**Pillar-mounted power-assist lifting manipulator, 150 kg**

**Who needs it, and why**
- Machine shops load heavy flanged parts into machines by hoist. The parts swing, and loading takes two people.
- One operator should guide the part by hand while the machine carries its weight.
- We are a small firm and build to order, about 60 a year. Each site differs, so the height limit is set on site.

**The part**
- Up to 150 kg, held by a 50 mm bore in a 25 mm web. One web face is flat over 170 mm; the other side is open for 70 mm.
- A 13 mm bolt hole lies 45 mm from the bore's axis.
- The centre of mass lies in the web, within 30 mm of that axis.
- The part must roll half a turn.

**Working space**
- 1.1 to 2.2 m from the pillar, whichever way the part faces, over 300 degrees
- Bore height 0.7 to 1.8 m
- Headroom 3.7 m; walkway 0.9 m behind the pillar's axis
- Floor space 600 mm across, on a 300 mm concrete slab that may be drilled
- Machine mass at most 800 kg, for the site's lift truck

**Handling**
- Lifts at 0.3 m/s
- Steady push at the handle at most 50 N
- With the air on, it stays where it is left against a 60 N side push at the handle

**Safety**
- If air or power fails, it keeps hold of the part, which sinks at most 0.25 m, no faster than 0.5 m/s
- The load can then be lowered without either supply
- EN 14238

**Supplies and surroundings**
- Air at 0.7 to 0.8 MPa, G1/2; 230 V, at most 60 W
- Indoors, 5 to 40 °C, coolant mist

**Cost**
- Parts and labour at most 14,000 euros

## Design

**What the loads come to**

1. The part weighs 1.47 kN, and its centre hangs up to 0.19 m beside the tool's upright axis. A rope hoist on a jib would tilt under that 280 N m, so the load path must be rigid from pillar to part.

2. Lifting 150 kg at 0.3 m/s takes 440 W, and the socket gives 60 W. Air therefore does the lifting, and electricity only runs valves and control.

**Keeping the part upright through the lift**

3. A single boom would tilt the tool by 60 degrees over its travel. Two equal links, 1510 mm long and 125 mm apart, keep the elbow level. At ±30 degrees they lift 1510 mm. With the pivot 2520 mm up and the roll axis 1180 mm below the links' tip, the bore runs from 585 to 2095 mm.

4. A straight arm could not reach close in. An upright elbow 105 mm beyond the links carries a 1300 mm forearm. Straight, the wrist reaches 2915 mm with the boom level and 2713 mm at either end of the lift. Folded by 150 degrees, it comes to 813 mm with the boom level.

**How much to balance by weight, and how much by air**

5. Two steel drums of 57 kg each sit 611 mm behind the pivot. Balancing the whole empty arm there would take about 385 kg and break the 800 kg limit. The drums take part of it and the cylinder the rest. The cranked tail keeps them within 0.76 m of the slew axis.

6. With the boom down, the cylinder needs about 3.3 kN m: (278 kg × 1.31 m + 56 kg × 0.65 m − 130 kg × 0.49 m) × 9.81, with the arm's masses estimated. A 160 mm bore at 0.7 MPa gives 14.1 kN on a 0.294 m lever, or 4.1 kN m. Level, it gives 5.2 against 3.8. A 125 mm bore would give only 2.5 with the boom down. The lift uses 365 of the 370 mm stroke.

**Links that carry twist**

7. With the forearm across and the part facing outward, each link takes half of 3.2 kN m, or 1.6 kN m, in torsion. A 60 × 6 box tube in S355 sees 1.6 kN m / (2 × 54² × 6 mm³) = 46 MPa. Collars welded round the hose slots carry this past the openings. Torsion alone could twist the links 1.8 degrees, which lowers the forearm's tip by about 40 mm. Stiffer links add weight that the cylinder must lift, but this slope makes the push at the handle too heavy, so it stays open.

8. The root bosses are 252 mm long, to spread that twist across the head. Their pins span the whole head and are 40 mm; the tip pins span only the elbow block and are 30 mm. Needle bearings run on hardened 100Cr6.

**Three axes pushed by hand**

9. Motors on slew, elbow and wrist would need gearing and guarding that the cost aim has no room for. The operator pushes these axes, and air brakes park them. Two 63 mm pistons press each disc with 2.0 kN a side. At a friction of 0.4 that holds:
   - slew: 236 N m, or 71 N at a handle 3.33 m out
   - elbow: 228 N m; the twisted links' slope asks at most about 50, with the forearm at 45 degrees (3.2 kN m × 0.03 / 2)
   - wrist: 139 N m

10. Each swivel has two opposed taper roller bearings.
   - Slew: the part gives 1.47 kN × 3.09 m = 4.5 kN m and the arm about 2.8 more. Over 156 mm that is 47 kN on each bearing.
   - Elbow: 3.2 kN m over 100 mm gives 32 kN each.
   - Wrist and roll are lightly loaded and share one bearing size, for cost.

11. The pillar is 165 × 7 mm tube. Its section modulus is 132 cm³, so 7.3 kN m gives 55 MPa. A free-standing 600 mm base under 950 kg resists only 2.8 kN m. Six M20 studs bonded into the slab therefore hold the foot, at up to about 19 kN each (2 × 7.3 / (6 × 0.128)). Their bond, 200 mm deep, has still to be worked out for the site's concrete.

**A grip that does not depend on air**

12. Three hooked jaws swing out behind the web and pull it onto a face plate. A wedge with 5 degree flats drives them and stays put when the air goes. A coned nose finds the bore from 10 mm aside and carries the weight; a 12 mm pin in the bolt hole takes the roll torque. An eccentricity of 30 mm asks 44 N m, and the rotary actuator gives 60 through a toothed belt.

**When something fails**

13. A valve on the cylinder's port has two spring-shut seats in series. Its throttle passes 2 l/s, so the load sinks at a mean of no more than 0.44 m/s (0.002 / 0.0201 / 0.294 × 1.31). A hand valve on the pillar lowers the load without air or power.

14. If a part broke away, the tool could rise by an estimated 0.75 m against the shut cylinder. A lock on the cylinder's front cap therefore grips the rod against extending as soon as a stop takes its air. The part's share of the thrust is 6.6 kN (1.47 kN × 1.31 m / 0.294 m), and the lock holds 12. It lets the rod slide back, so a load can still be lowered by hand. The controller keeps it shut while the cylinder's pressure is more than the weight on the load cell asks; the hand valve lets that air out first.

**How sixty a year are made**

- No part has a mould or die of its own; that would not pay at this volume.
- The foot flange, gussets, cheeks and brackets are laser- or flame-cut from S235 and S355 plate.
- Links, forearm, post and tail are sawn box tube, milled where they meet round bosses.
- Bearing seats and flange faces in weldments are finished after welding, so they need stock and access for the tool.
- Spindles are turned from 42CrMo4, with the bearing seats in one chucking.
- Brake discs are laser-cut from 420 stainless and ground.
- Enclosures are folded from 1.5 mm DC01 and powder-coated. The tool frame is 304 tube, which needs no paint where hands rub.
- Bought: lift cylinder, chuck cylinder, rotary actuator, bearings, seals, load cell, handle sensor, valves and controller.

**Hoses and cables**

- The main air hose rises inside the pillar and through the slew spindle's 32 mm bore.
- A 21 mm conduit runs inside the lower link, the forearm and the post, with free loops at elbow and wrist. A second conduit loops from the pillar's cabinet to the head's. Stops keep every swivel to a full turn at most.

**Assembly and service**

1. Bond in the studs, level the base disc, and stand the pillar on it.
2. Build the slew hub on the bench, bolt it on, then add head, brake and cylinder.
3. Pin in the links, then the elbow block, and level the block with the jack screws.
4. Bolt on the tail, raise the forearm and post into their bearings, and preload these.
5. Hang the roll unit, tool frame and boxes; then add drums, cabinets and hoses.
6. Set the empty balance, proof-load, and try the stop circuit.

The foot nuts stay in view for retightening. Grease nipples serve every swivel and link pivot.

**Check against the brief**

- 150 kg: met by the lift, with 4.1 kN m against 3.3 at the worst angle; proof load to be tested.
- 1.1 to 2.2 m: met, 0.99 to 2.53 m whichever way the part faces.
- 300 degrees: missed in part. The slew turns 340, but beyond about 100 degrees to either side the wrist's stop can bar a 24 degree band of facings. Before release the stop's fixed peg must become one that shifts 25 degrees round the wrist, as 335 + 25 makes the full turn; the conduit's loop there must then be tried over that turn. The model still has the fixed peg.
- Bore height: met, 0.59 to 2.10 m.
- Half a turn: met, ±90 degrees.
- Fit to the part: met for a web of 25 ± 0.2 mm, with a 49.7 mm nose, a 158 mm face plate, and jaws 60 mm across behind the web. The buyer's tolerance on the web is still to be asked.
- Headroom: met, about 3.3 m.
- Walkway: met, 0.76 m.
- Floor space: met at the floor, 540 mm; from 1 m up, the cabinet's corners reach about 325 mm from the pillar's axis, 25 mm too far. The buyer must say whether they may overhang; if not, the cabinet must become shallower.
- Mass: estimated at 620 to 680 kg; to be weighed.
- 0.3 m/s: to be tested.
- 50 N push: missed by calculation. With the part facing outward the handle is 0.9 m from the elbow, so the twisted links' 50 N m ask 56 N before any friction. The links must be made stiffer before release.
- 60 N side push: met by calculation, 71 N; the lining's friction is to be tested.
- Failure: mean speed 0.44 m/s by calculation; top speed, sinking distance, hold on the part and hand lowering to be tested.
- 60 W: met, about 30 W of 24 V loads.
- Air: met; the sums take 0.7 MPa, and the inlet is G1/2.
- 5 to 40 °C, coolant mist and EN 14238: to be tested.
- Cost: not costed; parts and hours must be priced first. Hand-pushed axes, shared bearings and cut stock serve it.

**Weak spots I accept, but for one**

- At the top of the lift the stop button is 2.1 m up, so the controller's height limit is set on site to the operator's reach.
- If a part broke away, the tool would still rise until the rod's lock grips. This one I don't accept untried: before release the rise that is left must be tested.
- On the air receiver alone, at 0.5 MPa, the slew brake holds only about 49 N at the handle.

design.py (build123d, millimetres) builds the pieces and their assembly, and ends with product, the parts list, where each made piece names the folder of its shop programs. Its other words: bodies: what moves as one, the first standing still; joins: how the copies of a body hold; joints: a tree, each at 0 in the pose drawn; stops: copies that meet at the end of a range; loops: pins that close a linkage; couples: gears, screws, belts and cables; followers: pushed along until they touch; springs: their two ends; cables: drawn only; order: each copy with the way it comes from, and how far; show: about six seconds of the product at work; stands: false if it is held, hung or bolted down; mounted: what a wall, door or bench holds; pushed: stays until it is moved on; carries: the load of its use; yearly: how many are made in a year; spec: the ratings, loads, sizes and flows of such a product; drives: what moves each axis; tools: tool points with their payload; tolerances: datums, sizes and fits that matter, by piece. Part 1 of 5:

FILE: design.py
"""Pillar-mounted power-assist lifting manipulator for 150 kg.

An air cylinder balances a parallelogram boom. The operator guides the slew, elbow and wrist by hand, and air brakes
park them. The tool holds a part by its bore and rolls it half a turn.
"""

import math

from build123d import *


PILLAR_TURN, LIFT, ELBOW_TURN, WRIST_TURN = -15, -29.5, 100, -21
LIFT_LIMIT, ELBOW_LIMIT, ROLL_LIMIT = 30, 150, 90
PAYLOAD = 150

# Workshop sizes
LEAD_IN = 0.8
RUNNING = 0.05  # taken off a shaft that slides or turns in its bore
PRESS = 0.03  # interference of a bearing ring, bush or key in its seat
SLIDING = 0.02  # taken off the seat of a taper bearing's cone, g6: the arm's moment turns with the cones, so they don't creep
END_PLAY = 1  # of a boss or eye between folded or welded plates, and of a pin between its caps
PITCH = {3: 0.5, 4: 0.7, 5: 0.8, 6: 1, 8: 1.25, 10: 1.5, 12: 1.75, 16: 2, 20: 2.5, 24: 3}
CLEAR = {3: 3.4, 4: 4.5, 5: 5.5, 6: 6.6, 8: 9, 10: 11, 12: 13.5, 16: 17.5, 20: 22, 24: 25}
RELIEF_W, RELIEF_DEPTH = 4, 1.5  # groove behind a turned thread

# Base and pillar
BASE_D, BASE_T = 540, 80
ANCHOR_D, ANCHOR_L = 20, 145  # the studs' length above the floor; they are bonded 200 deep into it, and the disc is levelled and grouted over them
FOOT_D, FOOT_T, FOOT_BORE, FOOT_BOLT_R = 320, 19, 120, 128
PILLAR_D, PILLAR_WALL, PILLAR_TOP = 165, 7, 1760
CROWN_D, CROWN_T, CROWN_BORE, CROWN_PLAY, CROWN_BOLT_R = 220, 35, 145, 0.2, 96
PILLAR_BOLTS = 6
PILLAR_L = PILLAR_TOP - CROWN_T - BASE_T - FOOT_T
GUSSET_T, FOOT_GUSSET, CROWN_GUSSET = 12, (72, 340), (25, 70)
SMALL_GUSSET, SMALL_GUSSET_T = (24, 48), 10
CLAMP_W, CLAMP_REACH, CLAMP_T, CLAMP_GAP, CLAMP_BOLT_X, CLAMP_SINK = 230, 100, 45, 5, 100, 13
CLAMP_Z, CLAMP_SPAN, CLAMP_SCREW_X = 1255, 394, 60
FILTER_TURN, FILTER_R, FILTER_Z, FILTER_EAR_X = 10, 140, 600, 36
FILTER_PAD_W, FILTER_PAD_T, FILTER_PAD_R = 90, 20, 108
RISER_TURN, RISER_Z = -97, 660  # the air hose enters the pillar here

# Swivel bearings and their seals and nuts: bore, outside, width; all inside
SLEW_BEARING, SLEW_SEAL, SLEW_NUT = (85, 130, 29), (100, 130, 12), (85, 110, 18)  # ISO 355 32017
ELBOW_BEARING, ELBOW_SEAL, ELBOW_NUT = (65, 90, 17), (72, 90, 10), (65, 85, 14)  # ISO 355 32913
WRIST_BEARING, WRIST_SEAL, WRIST_NUT = (40, 68, 19), (50, 68, 8), (40, 58, 11)  # ISO 355 32008, also on the roll axis
SLEW_SHOULDER, ELBOW_SHOULDER, WRIST_SHOULDER = 120, 84, 61
PILOT_L, SHIELD_T = 4, 0.5

# Slew hub, heights above the pillar's top
HUB_D, HUB_H, HUB_FOOT_D, HUB_FOOT_T, HUB_SCREW_R = 160, 164, 216, 20, 73
SLEW_FLANGE_D, SLEW_FLANGE_T, SLEW_BOLT_R, SLEW_BOLTS, SLEW_PILOT, SLEW_WAY = 150, 22, 62, 8, 60, 32
HUB_TOP = 200
SLEW_DISC_R, SLEW_DISC_BORE, KEY_WAY_D = 170, 112, 20

# End stops; their buffers take 120 J at the slew (the rated load at 1 m/s and full reach), 60 J at the elbow and 10 J at the wrist
BUFFER_D, BUFFER_EDGE, BUFFER_THREAD = 40, 3, 10
STOP_POST_W, STOP_POST_T, STOP_POST_Z, STOP_SEAT_R, STOP_SCREW_Z = 20, 30, (42, HUB_TOP - 3), 76, (60, 105)
DOG_X, DOG_T, DOG_W, DOG_TIP_W, DOG_DROP, DOG_EYE_D, DOG_SLOT, DOG_BUFFER_Z = -101, 20, 49, 12, 20, 70, (96, 22), 54
DOG_NECK_W, DOG_NECK_Z, DOG_FILLET = 30, 28, 10
STOP_CAP_D, STOP_CAP_T, STOP_CAP_BORE, STOP_SPIGOT_D, STOP_DOWEL, STOP_DOWEL_R = 106, 24, 94, 24, (12, 40), 21
STOP_LUG_W, STOP_LUG_R, LEVER_T, LEVER_W, LEVER_EYE_D = 14, 38, 15, 20, 44
PEG_D, PEG_CORE, PEG_H, PEG_FOOT_T = 30, 14, 22, 3
FINGER_D, FINGER_TIP_D, FINGER_TIP_L, FINGER_SEAT, FINGER_REACH, FINGER_PRESS = 20, 12, 23, 32, 106, 0.05

# Brakes; a caliper has a piston on each face of its disc, and its origin is on the rim, half way through the disc
DISC_T, DISC_SCREWS = 7, 6
CALIPER_W, CALIPER_IN, CALIPER_OUT, CALIPER_H = 76, 62, 40, 44
CALIPER_THROAT, CALIPER_SCREW_X, CALIPER_SCREW_Y = 16, 18, 26
PISTON_D, PISTON_L, PISTON_Y, PISTON_ROOM, PORT_Z = 63, 20, -24, 26, 35.5
PAD_D, PAD_T, PAD_GAP, PAD_PLATE, PAD_PLATE_T = 44, 4, 1, 70, 4
PAD_BACK = DISC_T / 2 + PAD_GAP + PAD_T + PAD_PLATE_T
CALIPER_DOWEL, CALIPER_DOWEL_X, CALIPER_DOWEL_Y = (6, 20), 31, 28
CALIPER_SLIP_D = 6.1  # the dowels are pressed into the jaw and slip into the body
PAD_SCREW, PAD_SCREW_OUT = (6, 25), 28.5  # shoulder screws on the plate's diagonal, so that their springs pull along the piston's axis
SPRING_D, SPRING_WIRE, SPRING_COILS, SPRING_FREE, SPRING_L, SPRING_POCKET = 10, 1.4, 8, 31, 22, 11  # a pair pulls 140 N, and 200 with the lining worn
SPRING_SEAT = PAD_BACK + PAD_SCREW[1] - SPRING_L
O_RING, O_GROOVE_D, O_GROOVE_W, O_RING_Z = (58, 2.5), 58.6, 3.4, 12
FITTING_BORE = 2.5
CARRIER_T, CARRIER_BEND, CARRIER_H, CARRIER_SCREW_X, CARRIER_SCREW_Z = 6, 7.5, 44, 24, 31

# Head
HEAD_W, HEAD_D, HEAD_H, HEAD_T, HEAD_BEND = 270, 165, 625, 8, 10
HEAD_Z, HEAD_INSIDE, FLOOR_T = PILLAR_TOP + HUB_TOP, HEAD_W - 2 * HEAD_T, 30
WINDOW_W, WINDOW_SILL, WINDOW_TOP, SLOT_W, SLOT_FOOT = 200, 55, 330, 76, 372  # the sill bears 135 MPa with the rated load at full reach
WINDOW_R, SILL_R = 12, 40  # the sill's wide corners back the slew stop's front buffer
PIVOT_Z, PIVOT_SPAN = 2520, 125
ANCHOR_Y, ANCHOR_Z = 37, 2155  # the cylinder's rear pivot
SIGHT_HOLE = (30, 2290, 14)
LEVEL_W, LEVEL_T, LEVEL_PLAY, TONGUE_W, JACK_DROP = 70, 20, 6, 30, 50
JACK_BLOCK, JACK_Y, JACK_OUT = (30, 25, 30), 40, 15  # a ring spanner, 27 across, goes over screw and nut
FLANGE_D, FLANGE_SCREW_R = 80, 32

# Link pivots
PIN_D, PIN_THREAD, CAP_D, CAP_T = 30, 24, 48, 5
NEEDLE, NEEDLE_SEAL, LIP_PRESS, THRUST, THRUST_SEAT = (30, 40, 30), (30, 40, 4), 0.6, (32, 54, 1.5), (0.2, 1)  # the washer's seat: its play and depth
NEEDLE_FLOOR = THRUST_SEAT[1] + NEEDLE_SEAL[2] + NEEDLE[2]
BOSS_D, BOSS_WAY, SPACER_D = 66, 34, 40
ROOT_PIN_D, ROOT_BOSS_D, ROOT_BOSS_WAY = 40, 70, 44  # the root pins span the whole head, and must not bow onto the needles' ends
ROOT_NEEDLE, ROOT_SEAL, ROOT_THRUST = (40, 50, 30), (40, 50, 4), (42, 66, 1.5)

# Boom
LINK_L, LINK_W, LINK_WALL = 1510, 60, 6
LINK_COPES = (0, ROOT_BOSS_D), (LINK_L, BOSS_D)
HOSE_SLOTS, HOSE_WAY, COLLAR_SEAT, COLLAR_T, COLLAR_PROUD, COLLAR_PLAY = (120, 1335), (68, 26), (122, 42), 20, 6, 0.5
BUSH_WALL, BUSH_RIM, BUSH_PLAY = 1.2, 3, 0.3
HOSE_SLOT_W, HOSE_SLOT_L, GUARD_T = 32, 90, 1  # in forearm and post
ROD_U, ROD_DROP = 1135, 312  # the rod's pin, along and below the upper link
BRACKET_W, BRACKET_T, BRACKET_NOSE, SHIM_L, SHIM_T, SHIM_TAIL = 144, 12, 32, 164, 5, 130
BRACKET_INSIDE = LINK_W + 2 * SHIM_T
BRACE_W, BRACE_H, BRACE_DROP, BRACE_SCREWS = 52, 100, 217, (34, 70)
TILT_U, TILT_SENSOR, TILT_SCREWS, TILT_PAD_T, TILT_FOOT_T = 110, (36, 50, 30), 36, 8, 9

# Tail and counterweight, along and above the upper link
SEAT_W, SEAT_L, SEAT_T, SEAT_U, SEAT_BOLTS, SEAT_GUSSETS = 120, 180, 12, 260, (86, 100), (260, 340)
TAIL_W, TAIL_WALL, KNEE = 60, 5, (-262, 290)
TAIL_FALL, TAIL_DROP, TAIL_FRONT_L, TAIL_REAR_L = 16, 42, 595, 520
TAIL_MITRE = (TAIL_FALL + TAIL_DROP) / 2
RIB_T, RIB_DEPTH, RIB_X, RIB_FOOT = 8, 40, 12, (215, 340)
LUG_D, LUG_HOLE, LUG_T, LUG_RISE, REAR_LUG_S = 44, 20, 12, 24, 270
WEIGHT_D, WEIGHT_L, WEIGHT_S, WEIGHT_ROD_L = 250, 150, 470, 440
TAIL_SLEEVE, POST_SLEEVE = (32, 3), (20, 3)  # keep the through bolts from crushing the tubes

# Cylinder, along its axis from the rear pivot
BORE, BARREL_D, STROKE, CYL_CAP_W, CYL_CAP_T, TIE_X, TIE_D = 160, 168, 370, 176, 28, 70, 16  # tie rods to ISO 15552
EYE_R, EYE_W, EYE_REACH, EYE_PLATE, EYE_SHIM, CYL_BOSS_D, CYL_BOSS_L, GLAND_THREAD = 38, 35, 56, 12, 6, 60, 14, 44
BALL_D, BALL_W = 50.8, 37  # ISO 12240-4, series K, in both eyes: they tilt 4 degrees or more, and the boom's twist asks 1.2
SILENCER, SILENCER_X, GLAND_PROUD = (36, 60), -58, 10
ROD_D, ROD_THREAD, ROD_THREAD_L, CYL_PISTON_L, CYL_RESERVE = 35, 30, (22, 36), 22, 5  # the thread's length outside and inside the rod end
BARREL_START, BARREL_L = EYE_REACH + EYE_PLATE + EYE_SHIM + CYL_CAP_T, STROKE + CYL_PISTON_L
ROD_END_R, ROD_END_L, ROD_END_W, ROD_END_DEPTH, JAM_NUT = 35, 76, 25, 42, (46, 12)
ROD_LOCK, ROD_LOCK_X = (86, 100, 130), 7  # set aside, to clear the silencer
AIR_PRESSURE, MOST_PRESSURE = 0.7, 0.8  # MPa

# Elbow, heights from the upper link's tip pin
ELBOW_Y, BLOCK_W, BLOCK_TOP, BLOCK_FOOT, CAP_SEAT = 105, 110, -112, -228, 6
CHEEK_T, CHEEK_R, CHEEK_BROW, CHEEK_PEAK, CHEEK_HEEL = 12, 32, -90, 68, -137
CHEEK_SCREWS, CHEEK_SCREW_Z, ELBOW_BUFFER_AT = (72, 62), -176, (5, -68)
CHEEK_DOWEL, CHEEK_DOWEL_Y = (16, 30), 38
ELBOW_DISC_R, ELBOW_DISC_Z, ELBOW_SCREW_R = 165, -239, 45
ELBOW_NECK_D, ELBOW_FLANGE_D, ELBOW_FLANGE_T, ELBOW_BOLT_R, ELBOW_BOLTS, ELBOW_PILOT = 104, 146, 22, 62, 6, 50

# Forearm
FOREARM_L, FOREARM_W, FOREARM_WALL, FOREARM_TOP, FOREARM_BACK = 1300, 80, 5, -315, 75
FOREARM_Z = FOREARM_TOP - FOREARM_W / 2
SADDLE_T, SADDLE_GUSSET, END_PLATE_T = 15, (30, 66), 6
SPINE_T, SPINE = 10, ((110, 0), (1105, 0), (1105, 28), (275, 50))
FOREARM_SLOT = 1065

# Wrist
WRIST_D, WRIST_FOOT, WRIST_H = 90, -397, 120
WRIST_TOP = WRIST_FOOT + WRIST_H
WRIST_END, WRIST_DISC_R, WRIST_SCREW_R, WRIST_HUB_D, WRIST_HUB_T = -264, 110, 12, 70, 12
WRIST_DOWEL = (6, 20)  # four between the screws take the brake's 160 N m, at 120 MPa in shear
WRIST_FLANGE_Z, CELL_D, CELL_T, CELL_PLATE_T, CELL_SCREW_R, CELL_FLANGE_T = -438, 92, 26, 12, 36, 10
WRIST_STOP_R, WRIST_STOP_Z = 99, -410
STRAP_Y, STRAP_W, STRAP_H, STRAP_T, STRAP_SCREW_Y = 150, 52, 88, 5, 15  # back from the wrist axis

# Tool; x forward, y left, z up from the roll axis
ROLL_Z = -1180
POST_W, POST_WALL, POST_FOOT_T, POST_CAP_T, POST_BOLT_Z, POST_SCREW_Z = 60, 6, 12, 19, 266, 380
POST_SLOT_L, POST_WAY_IN, POST_WAY_OUT = 80, 635, 335  # the conduit runs down inside the post
POST_TOP = WRIST_FLANGE_Z - CELL_T - POST_CAP_T - ROLL_Z
ROLL_W, ROLL_H, ROLL_BACK, ROLL_FRONT = 110, 100, -40, 110
ROLL_BOLTS, ROLL_BOLT_X, POST_GUSSETS = (72, 90), 20, ((0, 0), (10, 90), (10, -90))
COVER_D, COVER_T, COVER_X, COVER_SCREW_R, GREASE_WAY = 96, 8, 20, 38, 25
FACE_D, FACE_T, FACE_X, FACE_SCREW_R, FACE_SCREWS = 158, 30, 165, 62, 6
ROLL_FLANGE_D, ROLL_FLANGE_T, ROLL_PILOT, DRAW_WAY, WEDGE_WAY = 146, 12, 36, 14, (22, 50)
WEB_T, WEB_BORE = 25, 50  # the part's web, which also has a bolt hole for the drive pin; the jaws take up 0.2 either way
NOSE_D, NOSE_L, NOSE_TIP_D, NOSE_CONE_L = 49.7, 60, 29, 15
NOSE_ROOT_D, NOSE_LIP, NOSE_FLOOR, DRIVE_PIN, DRIVE_PIN_R, DRIVE_PIN_OUT = 56, 3, 42, (12, 30), 45, 12
JAW_COUNT, JAW_T, JAW_PLAY, JAW_SLOT, JAW_PIN, JAW_SWING = 3, 12, 0.4, (-26.5, 41.5), (8, 30), 10
JAW_PIVOT, JAW_HUB, JAW_BELLY, JAW_BACK, JAW_REACH, JAW_HOOK = (19, -12), 7.5, 12, 23, 30, (4, 11)  # out from the axis, and forward of the plate's face
JAW_TOE, JAW_CROWN, JAW_HEEL, JAW_FILLET = ((9.2, 2.5), (10.2, -1.5)), 20, (7, -14), 2
WEDGE_D, WEDGE_KNEE, WEDGE_LEAD, WEDGE_ANGLE, WEDGE_NECK_D, WEDGE_TAIL_D = 25, (9, -4), 3, 5, 12, 20
WEDGE_Z, GRIP_STROKE, DRAW_BAR_L = (-71, -39, -16), 16, 270  # the wedge's back, and the two ends of its neck
PULLEY_TEETH, PULLEY_D, PULLEY_W, PULLEY_BORE, PULLEY_X = 40, 100.5, 48, 30, -101  # HTD 40-8M-30
PULLEY_FACE, PULLEY_FLANGE, PULLEY_HUB_D = 38, (106, 1.5), 75
BELT_W, BELT_T, BELT_CENTRES, BELT_RISE, KEY = 30, 2.6, 200, 10, (8, 7, 36)  # DIN 6885 key
DRIVE_Y, DRIVE_Z = -BELT_CENTRES * math.cos(math.radians(BELT_RISE)), BELT_CENTRES * math.sin(math.radians(BELT_RISE))
SPINDLE_TAIL, KEY_SEAT = -121, 4
DRIVE_PLATE_T, DRIVE_PLATE_END, DRIVE_SCREWS, ACTUATOR_SCREWS, BELT_TAKE_UP, BELT_SLACK = 10, 124, (84, 74), (86, 76), 3, 15
BELT_GUARD_W, BELT_GUARD_ENDS, BELT_GUARD_POSTS, GUARD_POST, GUARD_POST_L = 120, (-268, 25), 50, (12, 2.5), 66
ACTUATOR_W, ACTUATOR_L, ACTUATOR_Z, PINION_CASE = 200, 200, (-20, 104), (130, 130)
ACTUATOR_CAP_T, ACTUATOR_FOOT_T, ACTUATOR_RAIL = 30, 22, (24, 150, 8)
GRIP_CYL_D, GRIP_CYL_L, LOCK_VALVE_D, LOCK_VALVE_L = 125, 53, 55, 75

# Tool frame
FRAME_W, FRAME_WALL, FRAME_Y, FRAME_Z, FRAME_PLATE_T = 25, 2, 235, (155, 430), 10
FRAME_H = FRAME_Z[1] - FRAME_Z[0] + FRAME_W
FRAME_X = -52.5
SENSOR_T, SENSOR_BASE_T, SENSOR_EAR, SENSOR_PAD_L, SENSOR_SCREWS = -FRAME_X + (FRAME_W - POST_W) / 2, 10, 16, 70, (50, 36)  # the handle's force sensor
SENSOR_Z = (POST_BOLT_Z + POST_SCREW_Z) / 2
STAY_D, STAY_WALL, STAY_BEND, STAY_START, STAY_DROP, STAY_SLOPE = 22, 2, 50, 66, 195, 52
HANDLE_D, HANDLE_WALL, HANDLE_BEND, HANDLE_X, HANDLE_H, HANDLE_Z = 25, 2, 65, -405, 400, 109
STAY_L = FRAME_X - FRAME_W / 2 - HANDLE_X - HANDLE_D / 2
RAIL_W, RAIL_T, RAIL_L, RAIL_SCREWS = 30, 6, 290, 160
BOX_LUG, BOX_LUG_L, BOX_LUG_X, BOX_LUG_SCREWS = 25, 45, -325, 230  # they hold the valve boxes 39 clear of the grips

# Enclosures: width, height, depth; x across, y up, z out from the back
SHEET_T, SHEET_BEND, CORNER_GAP = 1.5, 1.5, 0.2
DOOR_LIP, DOOR_GAP, DOOR_SEAL_T, SEAL_SQUEEZE, LID_GAP = 20, 3.5, 3, 1.5, 0.3
DOOR_PROUD = DOOR_GAP + SHEET_T
HINGE_SCREWS, LATCH_SCREWS, LEAF_X, LEAF_T, TAPPING_PILOT = 30, 14, (-15, 7), 2, 2.7
GROMMET_HOLE, WIDE_GROMMET_HOLE, BUTTON_HOLE = 20, 32, 22.5
DIN_W, DIN_H, DIN_LIP = 35, 7.5, 27  # EN 60715 top-hat rail
PILLAR_BOX, PILLAR_HINGES, LOCK_X, LOCK_CUT = (310, 490, 177), 190, -112, (22, 96)
PILLAR_RAILS, LONG_RAIL, MAINS_GLAND, TRUNK_GLAND, EARTH_STUD = (110, -70), 250, (-110, 125), (105, 70), (120, -190)
PILLAR_STOP, ISOLATOR_AT, ISOLATOR = (-122, 30), (-122, -145), (46, 46, 55)  # on the back, toward the work
GAUGE_AT, GAUGE_D, LOWERING_AT = (-122, 150), 42, (-122, -25)  # the lift cylinder's gauge and its hand valve, beside them
HEAD_BOX, HEAD_HINGES, HEAD_LATCHES, HEAD_BOX_Z, HEAD_BOX_GAP, HEAD_BOX_SCREWS = (280, 540, 182), 205, [-45], 2293, 15, (190, 460)
BOOSTER_AT, BOOSTER_SCREWS, REGULATOR_AT, REGULATOR_SCREWS = (155, 100), (60, 45), (-25, 125), (50, 25)
HEAD_GLAND, HEAD_RAIL, SHORT_RAIL = (100, 122), (62, -175), 130
MANIFOLD_AT, HEAD_VALVES, VALVE_SCREWS, VALVE_H = (-70, -130), ((-75, -45), (-75, 85)), 50, 28
RECEIVER_AT = (-78, 160)
AIR_WAY, LIFT_WAY, ARM_WAY, BRAKE_WAY = (-55, -224), (62, 7), (0, 7), (0, 165)  # hose ways into the head
TOOL_BOX, TOOL_HINGES, TOOL_LATCHES, TOOL_BOX_AT, TOOL_RAILS = (290, 290, 135), 80, [0], (-162, 296), 105
DISPLAY_AT, DISPLAY_CUT = (-62, -18), (92, 45)  # DIN 43700 96 x 48
TOOL_GLAND, TOOL_WAYS = (50, 15), ((-20, -62), (30, -62))
BOARD, BOARD_SCREWS, BOARD_AT, STANDOFF_H = (120, 90, 1.6), (110, 80), (-58, 38), 8
BOARD_CORNER, BOARD_PLUGS = 3, {"conduit": (-20, 38), "handle": (3, 38), "load cell": (27, 38), "left box": (30, -38), "right box": (-8, -38), "display": (-46, 0)}
VALVE_BOX, VALVE_BOX_X, VALVE_X, BUTTON_PITCH, BUTTON_Z, VALVE_WAY = (120, 270, 100), -310, -20, 95, 30, (95, 64)
LID_LIP, LID_SCREW_Z = 18, 9
CONDUIT_D, CONDUIT_GLAND = 21, 32  # the conduit's bore is 16.5, for two 6 mm hoses and a 7 mm cable

# Fasteners
CAP_HEAD = {3: (5.5, 2.5), 5: (8.5, 4), 6: (10, 5), 8: (13, 6), 10: (16, 8), 12: (18, 10)}  # head and key
SUNK_HEAD = {6: (13.44, 4), 8: (17.92, 5), 12: (26.88, 8)}
BUTTON_HEAD = {4: (7.6, 2.2, 2.5), 5: (9.5, 2.75, 3), 6: (10.5, 3.3, 4), 8: (14, 4.4, 5)}
HEXAGON = {5: (8, 3.5, 4.7), 6: (10, 4, 5.2), 12: (18, 7.5, 10.8), 16: (24, 10, 14.8), 20: (30, 12.5, 18), 24: (36, 15, 21.5)}  # flats, head, nut
LOCK_WASHER = (5.3, 10, 0.6)
WASHER = {8: (8.4, 16, 1.6), 12: (13, 24, 2.5), 20: (21, 37, 3), 24: (25, 44, 4)}

UP, DOWN = (Align.CENTER, Align.CENTER, Align.MIN), (Align.CENTER, Align.CENTER, Align.MAX)
X, Y, Z = Vector(1, 0, 0), Vector(0, 1, 0), Vector(0, 0, 1)
SIDES = (1, -1)


def at(point, z=Z, x=None):
    """A place whose z axis looks along z."""
    return Location(Plane(point, x_dir=x, z_dir=z))


def on_back(x, y):
    """A place on the underside of a plate or the back of a box."""
    return at((x, y, 0), -Z, X)


def beside(x, y, z, side):
    """A place on a right (1) or left (-1) flank, looking outward."""
    return at((side * x, y, z), X * side, Y * side)


def polar(length, degrees):
    return Vector(length * math.cos(math.radians(degrees)), length * math.sin(math.radians(degrees)))


def circle_of(count, radius, z=0, start=0):
    return [Rot(0, 0, start + 360 * k / count) * Pos(radius, 0, z) for k in range(count)]


def corners(size, z=0):
    return [Pos(sx * size[0] / 2, sy * size[1] / 2, z) for sx in SIDES for sy in SIDES]


def drill(d, depth):
    Cylinder(d / 2, depth, align=DOWN, mode=Mode.SUBTRACT)


def tap(d, depth, spare=3):
    """A blind tapped hole, drilled spare pitches deeper than its thread."""
    drill(d, depth)
    drill(d - PITCH[d], depth + spare * PITCH[d])


def countersink(d):
    CounterSinkHole(CLEAR[d] / 2, SUNK_HEAD[d][0] / 2, counter_sink_angle=90)


def eased_hole(d):
    """A through hole with a lead-in."""
    CounterSinkHole(d / 2, d / 2 + LEAD_IN, counter_sink_angle=90)


def half_section(start, outside, inside=None, lead_in=LEAD_IN):
    """The section of a turned piece. outside and inside list (diameter, z where it ends) from start upward. Corners that stand out get a lead-in, except beside a groove."""
    def flank(rows):
        ends = [start, *(z for _, z in rows)]
        return [(d / 2, z) for k, (d, _) in enumerate(rows) for z in ends[k:k + 2]]

    points = flank(outside) + flank(inside or [(0, outside[-1][1])])[::-1]
    grooves = [z for a, b, c in zip(outside, outside[1:], outside[2:]) if b[0] < min(a[0], c[0]) for z in (a[1], b[1])]
    proud = [b for a, b, c in zip(points[-1:] + points, points, points[1:] + points[:1])
             if b[0] and b[1] not in grooves and (b[0] - a[0]) * (c[1] - b[1]) > (b[1] - a[1]) * (c[0] - b[0])]
    with BuildSketch(Plane.XZ) as section:
        Polygon(*points, align=None)
        chamfer([v for v in section.vertices() if any(math.dist((v.X, v.Y), p) < 0.001 for p in proud)], lead_in)
    return section.sketch


def seat_of(bearing):
    """The bore and the width of its seat in the housing."""
    return bearing[1] - PRESS, bearing[2]


def threaded_end(d, end, seat):
    """Rows of a thread from end to a bearing seat of the same diameter, with its relief."""
    way = math.copysign(1, seat - end)
    relief = (d - 2 * RELIEF_DEPTH, seat) if way > 0 else (d - 2 * RELIEF_DEPTH, seat + RELIEF_W)
    return [(d, seat - RELIEF_W), relief] if way > 0 else [relief, (d, end)]


def box_section(width, wall, plane=Plane.XY):
    with BuildSketch(plane) as section:
        RectangleRounded(width, width, 2 * wall)
        RectangleRounded(width - 2 * wall, width - 2 * wall, wall, mode=Mode.SUBTRACT)
    return section.sketch


def channel(width, depth, t, bend, plane):
    """The section of a sheet with both edges folded up."""
    with BuildSketch(plane) as section:
        with Locations((0, depth)):
            RectangleRounded(width, 2 * depth, bend + t)
            RectangleRounded(width - 2 * t, 2 * (depth - t), bend, mode=Mode.SUBTRACT)
            Rectangle(width, depth, align=(Align.CENTER, Align.MIN), mode=Mode.SUBTRACT)
    return section.sketch


# ---------------------------------------------------------------- Base and pillar

def make_base_disc():
    with BuildPart() as disc:
        Cylinder(BASE_D / 2, BASE_T, align=UP)
        with Locations(circle_of(PILLAR_BOLTS, FOOT_BOLT_R, BASE_T, 30)):
            Hole(CLEAR[ANCHOR_D] / 2)
    return disc.part


def make_foot_flange():
    with BuildPart() as flange:
        Cylinder(FOOT_D / 2, FOOT_T, align=UP)
        Hole(FOOT_BORE / 2)
        with Locations(circle_of(PILLAR_BOLTS, FOOT_BOLT_R, FOOT_T, 30)):
            Hole(CLEAR[ANCHOR_D] / 2)
    return flange.part


def make_pillar_tube():
    with BuildPart() as tube:
        with BuildSketch():
            Circle(PILLAR_D / 2)
            Circle(PILLAR_D / 2 - PILLAR_WALL, mode=Mode.SUBTRACT)
        extrude(amount=PILLAR_L)
        with Locations(at(polar(PILLAR_D / 2, RISER_TURN) + Z * (RISER_Z - BASE_T - FOOT_T), polar(1, RISER_TURN))):
            drill(20, 2 * PILLAR_WALL)  # M20 x 1.5 for the hose's gland
    return tube.part


def make_crown_flange():
    with BuildPart() as flange:
        revolve(half_section(-CROWN_T, [(CROWN_D, 0)], [(CROWN_BORE, 0)]), Axis.Z)
        with Locations(circle_of(PILLAR_BOLTS, CROWN_BOLT_R, 0, 30)):
            Hole(12 / 2)
    return flange.part


def gusset(size, t):
    """A triangle with blunt tips, and its corner clipped for the bead."""
    width, height = size
    nib = width / 6
    with BuildPart() as plate:
        with BuildSketch():
            Polygon((nib, 0), (width, 0), (width, nib), (nib, height), (0, height), (0, nib), align=None)
        extrude(amount=t)
    return plate.part


def make_foot_gusset():
    return gusset(FOOT_GUSSET, GUSSET_T)


def make_crown_gusset():
    return gusset(CROWN_GUSSET, GUSSET_T)


def make_small_gusset():
    return gusset(SMALL_GUSSET, SMALL_GUSSET_T)


def clamp_outline():
    with BuildSketch() as outline:
        with Locations((0, CLAMP_GAP)):
            Rectangle(CLAMP_W, CLAMP_REACH - CLAMP_GAP, align=(Align.CENTER, Align.MIN))
        fillet(outline.vertices().group_by(Axis.Y)[-1], 4)
        Circle(PILLAR_D / 2, mode=Mode.SUBTRACT)
    return outline.sketch


def make_clamp_cap():
    with BuildPart() as cap:
        extrude(clamp_outline(), CLAMP_T)
        with Locations([at((s * CLAMP_BOLT_X, CLAMP_REACH, CLAMP_T / 2), Y) for s in SIDES]):
            drill(CLEAR[12], CLAMP_REACH)
            drill(20, CLAMP_SINK)
    return cap.part


def make_clamp_saddle():
    with BuildPart() as saddle:
        extrude(clamp_outline(), CLAMP_T)
        with Locations([at((s * CLAMP_BOLT_X, CLAMP_GAP, CLAMP_T / 2), -Y) for s in SIDES]):
            tap(12, 32)
        with Locations([at((s * CLAMP_SCREW_X, CLAMP_REACH, CLAMP_T / 2), Y) for s in SIDES]):
            tap(8, 18)
    return saddle.part


def make_filter_pad():
    with BuildPart() as pad:
        with BuildSketch():
            Rectangle(FILTER_PAD_W, FILTER_PAD_R, align=(Align.CENTER, Align.MAX))
            Circle(PILLAR_D / 2, mode=Mode.SUBTRACT)
        extrude(amount=FILTER_PAD_T)
        with Locations([at((s * FILTER_EAR_X, -FILTER_PAD_R, FILTER_PAD_T / 2), -Y) for s in SIDES]):
            tap(6, 14)
    return pad.part


# ---------------------------------------------------------------- Slew

def make_slew_housing():
    seat, width = seat_of(SLEW_BEARING)
    with BuildPart() as housing:
        revolve(half_section(-PILOT_L, [(CROWN_BORE - CROWN_PLAY, 0), (HUB_FOOT_D, HUB_FOOT_T), (HUB_D, HUB_H)],
                             [(seat, width - PILOT_L), (SLEW_SHOULDER, HUB_H - SLEW_SEAL[2] - width), (seat, HUB_H)]), Axis.Z)
        with Locations(circle_of(PILLAR_BOLTS, CROWN_BOLT_R, HUB_FOOT_T, 30)):
            drill(CLEAR[12], HUB_FOOT_T)
        with Locations(circle_of(DISC_SCREWS, HUB_SCREW_R, HUB_H, 30)):
            tap(6, 13)
        with Locations(at((-HUB_D / 2, 0, HUB_H / 2), -X)):
            drill(6, (HUB_D - SLEW_SHOULDER) / 2 + 1)
        with BuildSketch(Plane.YZ.offset(STOP_SEAT_R)):
            SlotCenterPoint((0, HUB_H), (0, STOP_POST_Z[0]), STOP_POST_W + RUNNING)
        extrude(amount=STOP_POST_T, mode=Mode.SUBTRACT)
        with Locations([at((STOP_SEAT_R, 0, z), X) for z in STOP_SCREW_Z]):
            drill(10, STOP_SEAT_R - SLEW_SHOULDER / 2 + 1)
    return housing.part


def make_slew_spindle():
    """Hollow, for the air hose."""
    end = -PILOT_L - SLEW_NUT[2] - RELIEF_W
    with BuildPart() as spindle:
        revolve(half_section(end, [*threaded_end(SLEW_NUT[0], end, -PILOT_L + 1), (SLEW_BEARING[0] - SLIDING, HUB_H - SLEW_SEAL[2]), (SLEW_SEAL[0], HUB_TOP - SLEW_FLANGE_T),
                                   (SLEW_FLANGE_D, HUB_TOP), (SLEW_PILOT - RUNNING, HUB_TOP + PILOT_L)], [(SLEW_WAY, HUB_TOP + PILOT_L)]), Axis.Z)
        with Locations(circle_of(SLEW_BOLTS, SLEW_BOLT_R, HUB_TOP, 22.5)):
            drill(12, SLEW_FLANGE_T)
    return spindle.part


def make_slew_disc():
    with BuildPart() as disc:
        Cylinder(SLEW_DISC_R, DISC_T, align=UP)
        Hole(SLEW_DISC_BORE / 2)
        with Locations(circle_of(DISC_SCREWS, HUB_SCREW_R, DISC_T, 30)):
            countersink(6)
        with Locations(circle_of(PILLAR_BOLTS, CROWN_BOLT_R, DISC_T, 30)):
            Hole(KEY_WAY_D / 2)  # the housing's bolts and their key go in through these
        with BuildSketch():
            with Locations((STOP_SEAT_R + STOP_POST_T / 2, 0)):
                RectangleRounded(STOP_POST_T + 4, STOP_POST_W + 4, 3)  # the stop post passes clear of the disc
        extrude(amount=DISC_T, mode=Mode.SUBTRACT)
    return disc.part


def make_stop_post():
    """Lies like a key in the housing's flank"""
    low, high = STOP_POST_Z
    with BuildPart() as post:
        with Locations((0, 0, low)):
            Box(STOP_POST_T, STOP_POST_W, high - low, align=UP)
        with Locations([at((STOP_POST_T / 2, 0, z), X) for z in STOP_SCREW_Z]):
            drill(CLEAR[10], STOP_POST_T)
    return post.part


def make_stop_dog():
    """Hangs on the cylinder's pivot between two buffers, so that they take none of the turn. Under 9 kN its tip gives 27 mm, and it bears 125 MPa at their blind holes"""
    eye, pad = Vector(ANCHOR_Y, ANCHOR_Z - HEAD_Z), BUFFER_D / 2 - BUFFER_EDGE
    half = [(DOG_TIP_W / 2, -DOG_DROP), (DOG_TIP_W / 2, -2), (DOG_NECK_W / 2, DOG_NECK_Z), (DOG_W / 2, DOG_BUFFER_Z - pad), (DOG_W / 2, DOG_BUFFER_Z + BUFFER_D / 2)]
    with BuildPart() as dog:
        with BuildSketch() as outline:
            Polygon(*half, eye + X * DOG_NECK_W / 2, eye - X * DOG_NECK_W / 2, *[(-x, y) for x, y in half[::-1]], align=None)
            fillet(outline.vertices().filter_by_position(Axis.Y, -2, DOG_NECK_Z), DOG_FILLET)
            with Locations(eye):
                Circle(DOG_EYE_D / 2)
                Circle(SPACER_D / 2 + 0.25, mode=Mode.SUBTRACT)
        extrude(amount=DOG_T)
        with Locations([at((s * DOG_W / 2, DOG_BUFFER_Z, DOG_T / 2), X * s) for s in SIDES]):
            tap(8, BUFFER_THREAD + 2, spare=2)
    return dog.part


# ---------------------------------------------------------------- Brakes

CALIPER_SCREWS = [Pos(s * CALIPER_SCREW_X, CALIPER_SCREW_Y) for s in SIDES]
CALIPER_DOWELS = [Pos(s * CALIPER_DOWEL_X, CALIPER_DOWEL_Y) for s in SIDES]
PAD_SCREWS = [Pos(s * PAD_SCREW_OUT, PISTON_Y + s * PAD_SCREW_OUT) for s in SIDES]
CALIPER_PORTS = [at((s * CALIPER_W / 2, PISTON_Y, PORT_Z), X * s, Z) for s in SIDES]


def caliper_half(screw_hole, dowel_hole):
    with BuildPart() as half:
        with BuildSketch(Plane.YZ):
            Polygon((CALIPER_THROAT, 0), (CALIPER_OUT, 0), (CALIPER_OUT, CALIPER_H), (-CALIPER_IN, CALIPER_H), (-CALIPER_IN, PAD_BACK), (CALIPER_THROAT, PAD_BACK), align=None)
        extrude(amount=CALIPER_W / 2, both=True)
        with Locations(at((0, PISTON_Y, PAD_BACK), -Z)):
            drill(PISTON_D, PISTON_ROOM)
        chamfer(half.edges().filter_by(GeomType.CIRCLE).sort_by(Axis.Z)[0], LEAD_IN)
        with Locations([p * on_back(0, 0) for p in CALIPER_DOWELS]):
            drill(dowel_hole, CALIPER_DOWEL[1] / 2 + 2)
        with Locations([p * Pos(0, 0, CALIPER_H) for p in PAD_SCREWS]):
            CounterBoreHole(CLEAR[PAD_SCREW[0]] / 2, SPRING_POCKET / 2, CALIPER_H - SPRING_SEAT)
        with Locations(CALIPER_SCREWS):
            Hole(screw_hole / 2)
        with Locations(CALIPER_PORTS):
            drill(5, (CALIPER_W - PISTON_D) / 2 + 1)
    return half.part


def make_caliper_body():
    return caliper_half(CLEAR[8], CALIPER_SLIP_D)


def make_caliper_jaw():
    return caliper_half(8, CALIPER_DOWEL[0])


def make_brake_piston():
    d = PISTON_D - RUNNING
    with BuildPart() as piston:
        revolve(half_section(0, [(d, O_RING_Z - O_GROOVE_W / 2), (O_GROOVE_D, O_RING_Z + O_GROOVE_W / 2), (d, PISTON_L)]), Axis.Z)
    return piston.part


def make_pad_plate():
    """Bonded to the piston, and carries the lining; the return springs pull on two opposite corners"""
    with BuildPart() as plate:
        with BuildSketch():
            with Locations((0, PISTON_Y)):
                RectangleRounded(PAD_PLATE, PAD_PLATE, 6)
        extrude(amount=PAD_PLATE_T)
        with Locations(PAD_SCREWS):
            Hole(5 / 2)
    return plate.part


def make_pad_spring():
    return round_tube(SPRING_D, SPRING_WIRE, SPRING_L)


def carrier(reach):
    """An angle that takes the brake's torque. reach: from its foot to the disc's rim."""
    length = reach + CALIPER_OUT
    with BuildPart() as angle:
        extrude(channel(2 * length, CARRIER_H, CARRIER_T, CARRIER_BEND, Plane.YZ.shift_origin((0, length, 0))), CALIPER_W / 2, both=True)
        split(bisect_by=Plane.XZ.offset(-length), keep=Keep.TOP)
        with Locations([Pos(0, reach) * p for p in CALIPER_SCREWS]):
            Hole(CLEAR[8] / 2)
        with Locations([at((s * CARRIER_SCREW_X, 0, CARRIER_SCREW_Z), -Y) for s in SIDES]):
            drill(CLEAR[8], CARRIER_T)
    return angle.part


def make_slew_carrier():
    return carrier(SLEW_DISC_R - HEAD_D / 2)


def make_elbow_carrier():
    return carrier(ELBOW_DISC_R - BLOCK_W / 2)


STRAP_TOP = WRIST_END + DISC_T / 2 - CALIPER_H


def make_wrist_strap():
    """Sits astride the forearm and carries the caliper. y is measured from the disc's rim, z down from the caliper."""
    middle = STRAP_Y - WRIST_DISC_R
    with BuildPart() as strap:
        extrude(channel(FOREARM_W + 2 * STRAP_T, STRAP_H, STRAP_T, CARRIER_BEND, Plane.XZ.offset(-middle)), STRAP_W / 2, both=True)
        with Locations(CALIPER_SCREWS):
            Hole(CLEAR[8] / 2)
        with Locations([at((0, middle + s * STRAP_SCREW_Y, STRAP_TOP - FOREARM_Z), X) for s in SIDES]):
            Hole(CLEAR[5] / 2)
    return strap.part


# ---------------------------------------------------------------- Head

def head_side(y, z, side=1):
    return beside(HEAD_W / 2, y, z, side)


HEAD_FRONT = at((0, HEAD_D / 2, HEAD_Z), -Y, X)
HEAD_BOX_FRAME = at((0, -HEAD_D / 2 - HEAD_BOX_GAP, HEAD_BOX_Z), -Y, X)
SLEW_CALIPER_Z = PILLAR_TOP + HUB_H + DISC_T / 2


def make_head_frame():
    """Front and both sides, folded from one plate."""
    side = lambda y, z: HEAD_FRONT.inverse() * head_side(y, z)
    with BuildPart() as frame:
        extrude(channel(HEAD_W, HEAD_D, HEAD_T, HEAD_BEND, Plane.XZ), -HEAD_H)
        with BuildSketch() as window:
            half = [(WINDOW_W / 2, WINDOW_SILL), (WINDOW_W / 2, WINDOW_TOP), (SLOT_W / 2, SLOT_FOOT), (SLOT_W / 2, HEAD_H)]
            Polygon(*half, *[(-x, y) for x, y in half[::-1]], align=None)
            fillet(window.vertices().filter_by_position(Axis.Y, WINDOW_TOP, SLOT_FOOT), WINDOW_R)
            fillet(window.vertices().group_by(Axis.Y)[0], SILL_R)
        extrude(amount=HEAD_T, mode=Mode.SUBTRACT)
        with Locations(side(0, PIVOT_Z)):
            drill(ROOT_PIN_D, HEAD_W)
        with Locations(side(ANCHOR_Y, ANCHOR_Z)):
            drill(SPACER_D, HEAD_W)
        with Locations(side(0, PIVOT_Z - PIVOT_SPAN)):
            drill(ROOT_PIN_D + LEVEL_PLAY, HEAD_W)  # the jack screws move the lower pin in this hole
        with Locations(side(*SIGHT_HOLE[:2])):
            drill(SIGHT_HOLE[2], HEAD_W)
        with Locations([side(ANCHOR_Y, ANCHOR_Z) * p for p in circle_of(4, FLANGE_SCREW_R, 0, 45)]):
            drill(6, HEAD_W)
    return frame.part


def make_head_floor():
    with BuildPart() as floor:
        with BuildSketch() as outline:
            Rectangle(HEAD_INSIDE, HEAD_D - 2 * HEAD_T)
            fillet(outline.vertices().group_by(Axis.Y)[-1], HEAD_BEND + 1)
        extrude(amount=FLOOR_T)
        Hole(SLEW_PILOT / 2)
        with Locations(circle_of(SLEW_BOLTS, SLEW_BOLT_R, 0, 22.5)):
            Hole(CLEAR[12] / 2)
        with BuildSketch():
            with Locations((DOG_X, 0)):
                SlotOverall(*DOG_SLOT, rotation=90)
        extrude(amount=FLOOR_T, mode=Mode.SUBTRACT)
    return floor.part


def make_head_back():
    """y is measured from the cabinet's middle."""
    with BuildPart() as back:
        with Locations((0, HEAD_Z - HEAD_BOX_Z)):
            Box(HEAD_INSIDE, HEAD_H, HEAD_T, align=(Align.CENTER, Align.MIN, Align.MIN))
        with Locations(AIR_WAY, LIFT_WAY, ARM_WAY, BRAKE_WAY):
            Hole(WIDE_GROMMET_HOLE / 2 + 4)
        with Locations(*corners(HEAD_BOX_SCREWS), *[(s * CARRIER_SCREW_X, SLEW_CALIPER_Z + CALIPER_H + CARRIER_SCREW_Z - HEAD_BOX_Z) for s in SIDES]):
            Hole(8 / 2)
    return back.part


def make_level_plate():
    """Hangs on the upper pin and carries the lower one; the jack screws push its tongue until the forearm is level."""
    with BuildPart() as plate:
        with BuildSketch():
            with Locations((0, -PIVOT_SPAN / 2)):
                SlotCenterToCenter(PIVOT_SPAN, LEVEL_W, rotation=90)
            with Locations((0, -PIVOT_SPAN - JACK_DROP / 2)):
                RectangleRounded(TONGUE_W, JACK_DROP + TONGUE_W, 4)
        extrude(amount=LEVEL_T)
        with Locations((0, 0, LEVEL_T), (0, -PIVOT_SPAN, LEVEL_T)):
            eased_hole(ROOT_PIN_D)
    return plate.part


def make_jack_block():
    """Welded on three sides, with no bead under the lock nut. y is along the screw, z out from the head."""
    high, long, wide = JACK_BLOCK
    with BuildPart() as block:
        Box(wide, long, high, align=UP)
        with Locations(at((0, 0, JACK_OUT), Y)):
            Hole(12 / 2)
    return block.part


def make_pivot_flange():
    """Its sleeve passes through the head's side, and centres the ball of the cylinder's eye."""
    with BuildPart() as flange:
        revolve(half_section((BALL_W + END_PLAY - HEAD_W) / 2, [(SPACER_D - RUNNING, 0), (FLANGE_D, LEVEL_T)], [(PIN_D, LEVEL_T)]), Axis.Z)
        with Locations(circle_of(4, FLANGE_SCREW_R, 0, 45)):
            Hole(CLEAR[6] / 2)
    return flange.part


def sleeve(outside, inside, length):
    with BuildPart() as bush:
        revolve(half_section(0, [(outside, length)], [(inside, length)]), Axis.Z)
    return bush.part


def round_tube(d, wall, length):
    with BuildPart() as tube:
        Cylinder(d / 2, length, align=UP)
        Hole(d / 2 - wall)
    return tube.part


def make_cabinet_spacer():
    return sleeve(22, CLEAR[8], HEAD_BOX_GAP)


# ---------------------------------------------------------------- Pins and boom

HEAD_PIN_SPAN, TIP_PIN_SPAN, ROD_PIN_SPAN = HEAD_W + 2 * LEVEL_T, BLOCK_W + 2 * CHEEK_T, BRACKET_INSIDE + 2 * BRACKET_T
ROOT_BOSS_L, TIP_BOSS_L = (inside - 2 * (THRUST[2] - THRUST_SEAT[1]) - END_PLAY for inside in (HEAD_INSIDE, BLOCK_W))
TILT_SCREW_PLACES = [Pos(0, s * TILT_SCREWS / 2) for s in SIDES]


def pin(span, d=PIN_D, hollow=True):
    """Hardened and ground, since the needles run on it. It is longer than the span, so its caps seat on its ends and don't draw the plates in."""
    half = (span + END_PLAY) / 2
    with BuildPart() as shaft:
        revolve(half_section(-half, [(d - RUNNING / 2, half)]), Axis.Z)
        with Locations([at((0, 0, s * half), Z * s) for s in SIDES]):
            tap(12, PIN_THREAD)
        if hollow:
            Hole((12 - PITCH[12]) / 2)  # no floor to crack in the quench
    return shaft.part


def make_head_pin():
    return pin(HEAD_PIN_SPAN, hollow=False)


def make_root_pin():
    return pin(HEAD_PIN_SPAN, ROOT_PIN_D, hollow=False)


def make_tip_pin():
    return pin(TIP_PIN_SPAN)


def make_rod_pin():
    return pin(ROD_PIN_SPAN)


def make_pin_cap():
    return sleeve(CAP_D, CLEAR[12], CAP_T)


def make_rod_spacer():
    """Pressed into the bracket from outside."""
    return sleeve(SPACER_D + 2 * PRESS, PIN_D + RUNNING, (ROD_PIN_SPAN - BALL_W - END_PLAY) / 2)


def boss_nipple(d):
    return at((0, d / 2, 0), Y)


def boss(length, d, way, needle, washer):
    """Each end takes a needle bearing, a seal and a thrust washer; a nipple feeds the room between them."""
    seat, half = seat_of(needle)[0], length / 2
    recess, sunk = washer[1] + THRUST_SEAT[0], THRUST_SEAT[1]
    with BuildPart() as eye:
        revolve(half_section(-half, [(d, half)], [(recess, sunk - half), (seat, NEEDLE_FLOOR - half), (way, half - NEEDLE_FLOOR), (seat, half - sunk), (recess, half)], lead_in=0.5), Axis.Z)
        with Locations(boss_nipple(d)):
            drill(6, (d - way) / 2 + 1)
    return eye.part


def make_root_boss():
    return boss(ROOT_BOSS_L, ROOT_BOSS_D, ROOT_BOSS_WAY, ROOT_NEEDLE, ROOT_THRUST)


def make_tip_boss():
    return boss(TIP_BOSS_L, BOSS_D, BOSS_WAY, NEEDLE, THRUST)

def make_link_tube():
    """Coped at both ends for the bosses; a collar is welded into each slot in its underside."""
    with BuildPart() as tube:
        extrude(box_section(LINK_W, LINK_WALL, Plane.XZ), -LINK_L)
        for y, d in LINK_COPES:
            with Locations(at((0, y, 0), X)):
                Hole(d / 2)
        with BuildSketch():
            with Locations([(0, u) for u in HOSE_SLOTS]):
                SlotOverall(*COLLAR_SEAT, rotation=90)
        extrude(amount=-LINK_W, mode=Mode.SUBTRACT)
    return tube.part


def make_hose_collar():
    """Leads the link's torsion, round the hoses' way in and out"""
    with BuildPart() as collar:
        with BuildSketch():
            SlotOverall(COLLAR_SEAT[0] - COLLAR_PLAY, COLLAR_SEAT[1] - COLLAR_PLAY)
            SlotOverall(*HOSE_WAY, mode=Mode.SUBTRACT)
        extrude(amount=COLLAR_T)
        chamfer([edge for face in collar.faces().filter_by(Plane.XY) for edge in face.inner_wires()[0].edges()], LEAD_IN)
    return collar.part


def make_collar_bush():
    """The conduit slides over it as the boom moves"""
    length, width = (size - BUSH_PLAY for size in HOSE_WAY)
    with BuildPart() as bush:
        with BuildSketch():
            SlotOverall(length, width)
        extrude(amount=COLLAR_T)
        with BuildSketch():
            SlotOverall(length + 2 * BUSH_RIM, width + 2 * BUSH_RIM)
        extrude(amount=-BUSH_WALL)
        with BuildSketch():
            SlotOverall(length - 2 * BUSH_WALL, width - 2 * BUSH_WALL)
        extrude(amount=COLLAR_T, both=True, mode=Mode.SUBTRACT)
    return bush.part


def make_bracket_shim():
    """Runs on toward the root as a doubler. It is welded along its long edges only, so that no bead crosses the bending stress."""
    with BuildPart() as shim:
        with BuildSketch():
            with Locations((-SHIM_TAIL / 2, 0)):
                RectangleRounded(SHIM_L + SHIM_TAIL, LINK_W - 2 * LINK_WALL, 4)
        extrude(amount=SHIM_T)
    return shim.part


def make_sensor_pad():
    with BuildPart() as pad:
        with BuildSketch():
            RectangleRounded(*TILT_SENSOR[:2], 4)
        extrude(amount=TILT_PAD_T)
        with Locations(TILT_SCREW_PLACES):
            Hole(5 / 2)
    return pad.part


def make_rod_bracket():
    shoulder = Vector(BRACKET_W / 2, ROD_DROP - LINK_W / 2)
    flank = math.degrees(math.atan2(shoulder.Y, shoulder.X) - math.acos(BRACKET_NOSE / shoulder.length))
    nose = polar(BRACKET_NOSE, flank) - Y * ROD_DROP
    with BuildPart() as plate:
        with BuildSketch() as outline:
            half = [(nose.X, nose.Y), (BRACKET_W / 2, -LINK_W / 2), (BRACKET_W / 2, LINK_W / 2)]
            Polygon(*half, *[(-x, y) for x, y in half[::-1]], align=None)
            fillet(outline.vertices().group_by(Axis.Y)[-1], 16)
            with Locations((0, -ROD_DROP)):
                Circle(BRACKET_NOSE)
        extrude(amount=BRACKET_T)
        with Locations((0, -ROD_DROP, BRACKET_T)):
            eased_hole(SPACER_D)
        with Locations([Pos(0, -BRACE_DROP) * p for p in corners(BRACE_SCREWS, BRACKET_T)]):
            countersink(8)
    return plate.part


def make_bracket_brace():
    with BuildPart() as brace:
        Box(BRACE_W, BRACE_H, BRACKET_INSIDE)
        with Locations([at((0, 0, s * BRACKET_INSIDE / 2), Z * s, X) * p for s in SIDES for p in corners(BRACE_SCREWS)]):
            tap(8, 20)
    return brace.part


# ---------------------------------------------------------------- Tail

def on_tail(along, out):
    """A point of the tail, along and above the upper link. along runs from the knee, forward if positive; out is measured from the tube's middle."""
    heading = -TAIL_FALL if along > 0 else TAIL_DROP
    return Vector(KNEE) + polar(along, heading) + polar(out, heading + 90)


KNEE_DROP = TAIL_W / 2 * math.tan(math.radians(TAIL_MITRE))


def make_tail_seat():
    with BuildPart() as seat:
        with BuildSketch():
            RectangleRounded(SEAT_W, SEAT_L, 8)
        extrude(amount=SEAT_T)
        with Locations(corners(SEAT_BOLTS)):
            Hole(CLEAR[12] / 2)
    return seat.part


def mitred_tube(length):
    with BuildPart() as tube:
        extrude(box_section(TAIL_W, TAIL_WALL, Plane.XZ.offset(TAIL_W)), -length - TAIL_W)
        split(bisect_by=Plane.XZ.rotated((TAIL_MITRE, 0, 0)), keep=Keep.BOTTOM)
    return tube.part


def make_tail_front():
    return mitred_tube(TAIL_FRONT_L)


def make_tail_rear():
    with BuildPart() as tube:
        add(mitred_tube(TAIL_REAR_L))
        with Locations(at((0, WEIGHT_S, 0), X)):
            Hole(TAIL_SLEEVE[0] / 2)
    return tube.part


def make_tail_sleeve():
    return round_tube(*TAIL_SLEEVE, TAIL_W)


def make_tail_rib():
    under, foot = -TAIL_W / 2, LINK_W / 2 + 2 * SEAT_T
    with BuildPart() as rib:
        with BuildSketch():
            Polygon((RIB_FOOT[0], foot), (RIB_FOOT[1], foot), on_tail(TAIL_FRONT_L - RIB_T, under), on_tail(KNEE_DROP, under), on_tail(-3 * RIB_DEPTH, under),
                    on_tail(-3 * RIB_DEPTH, under - RIB_T), on_tail(2 * RIB_DEPTH, under - RIB_DEPTH), on_tail(TAIL_FRONT_L - 4 * RIB_DEPTH, under - RIB_DEPTH), align=None)
        extrude(amount=RIB_T)
    return rib.part


def lug(foot):
    """foot: the corners of its lower edge."""
    with BuildPart() as plate:
        with BuildSketch():
            Polygon(*foot, (LUG_D / 2, LUG_RISE), (-LUG_D / 2, LUG_RISE), align=None)
            with Locations((0, LUG_RISE)):
                Circle(LUG_D / 2)
                Circle(LUG_HOLE / 2, mode=Mode.SUBTRACT)
        extrude(amount=LUG_T)
    return plate.part


def make_lifting_lug():
    """Its notch sits on the knee."""
    fall = LUG_D / 2 * math.tan(math.radians(TAIL_MITRE))
    return lug([(-LUG_D / 2, -fall), (0, 0), (LUG_D / 2, -fall)])


def make_rear_lug():
    return lug([(-LUG_D / 2, 0), (LUG_D / 2, 0)])


def make_counterweight():
    with BuildPart() as drum:
        revolve(half_section(0, [(WEIGHT_D, WEIGHT_L)], [(CLEAR[24], WEIGHT_L)], lead_in=2), Axis.Z)
    return drum.part


# ---------------------------------------------------------------- Elbow

CHEEK_SCREW_PLACES = [Pos(ELBOW_Y, CHEEK_SCREW_Z) * p for p in corners(CHEEK_SCREWS)]
ELBOW_CALIPER_Z = ELBOW_DISC_Z + DISC_T / 2
ELBOW_CONES = (BLOCK_FOOT + ELBOW_SEAL[2], BLOCK_TOP - CAP_SEAT)  # the back faces of the two bearings
SADDLE_TOP = FOREARM_TOP + SADDLE_T
ELBOW_END = ELBOW_CONES[1] + ELBOW_NUT[2] + 2
SPIGOT_TOP = ELBOW_END + STOP_CAP_T + LEVER_T + END_PLAY / 2
CHEEK_DOWELS = [Pos(s * CHEEK_DOWEL_Y, 0) for s in SIDES]
STOP_DOWELS = circle_of(3, STOP_DOWEL_R, 0, 30)


def make_right_cheek():
    front = ELBOW_Y + BLOCK_W / 2
    with BuildPart() as cheek:
        with BuildSketch() as outline:
            Polygon((-CHEEK_R, CHEEK_PEAK), (-CHEEK_R, CHEEK_HEEL), (front - BLOCK_W, BLOCK_FOOT), (front, BLOCK_FOOT), (front, CHEEK_BROW), align=None)
            fillet(outline.vertices().group_by(Axis.X)[0], CHEEK_R)
        extrude(amount=CHEEK_T)
        with Locations((0, 0, CHEEK_T), (0, -PIVOT_SPAN, CHEEK_T)):
            eased_hole(PIN_D)
        with Locations([Pos(ELBOW_Y, CHEEK_SCREW_Z, CHEEK_T) * p for p in CHEEK_DOWELS]):
            eased_hole(CHEEK_DOWEL[0])
        with Locations((*ELBOW_BUFFER_AT, CHEEK_T)):
            countersink(8)
        with Locations([p * Pos(0, 0, CHEEK_T) for p in CHEEK_SCREW_PLACES]):
            countersink(12)
    return cheek.part


def make_left_cheek():
    with BuildPart() as cheek:
        add(mirror(make_right_cheek(), Plane.YZ, mode=Mode.PRIVATE))
    return cheek.part


def bearing_bore(start, end, seats, shoulder, bearing):
    """The room for two opposed bearings whose back faces lie at seats."""
    d, width = seat_of(bearing)
    lead = [(d / 2 + LEAD_IN, start), (d / 2, start + LEAD_IN), (d / 2, seats[0] + width), (shoulder / 2, seats[0] + width),
            (shoulder / 2, seats[1] - width), (d / 2, seats[1] - width), (d / 2, end - LEAD_IN), (d / 2 + LEAD_IN, end)]
    with BuildSketch(Plane.XZ) as section:
        Polygon((0, start), *lead, (0, end), align=None)
    return section.sketch


def make_elbow_block():
    with BuildPart() as block:
        with Locations((0, 0, BLOCK_FOOT)):
            Box(BLOCK_W, BLOCK_W, BLOCK_TOP - BLOCK_FOOT, align=UP)
        revolve(bearing_bore(BLOCK_FOOT, BLOCK_TOP, ELBOW_CONES, ELBOW_SHOULDER, ELBOW_BEARING), Axis.Z, mode=Mode.SUBTRACT)
        with Locations([at((s * BLOCK_W / 2, 0, CHEEK_SCREW_Z), X * s, Y) * p for s in SIDES for p in corners(CHEEK_SCREWS)]):
            tap(12, 16, spare=2)
        with Locations([beside(BLOCK_W / 2, 0, CHEEK_SCREW_Z, s) * p for s in SIDES for p in CHEEK_DOWELS]):
            drill(CHEEK_DOWEL[0], CHEEK_DOWEL[1] - CHEEK_T + 2)
        with Locations([at((s * CARRIER_SCREW_X, BLOCK_W / 2, ELBOW_CALIPER_Z + CALIPER_H + CARRIER_SCREW_Z), Y) for s in SIDES]):
            tap(8, 13, spare=2)
        with Locations(at((0, -BLOCK_W / 2, CHEEK_SCREW_Z), -Y)):
            drill(6, (BLOCK_W - ELBOW_SHOULDER) / 2 + 1)
    return block.part
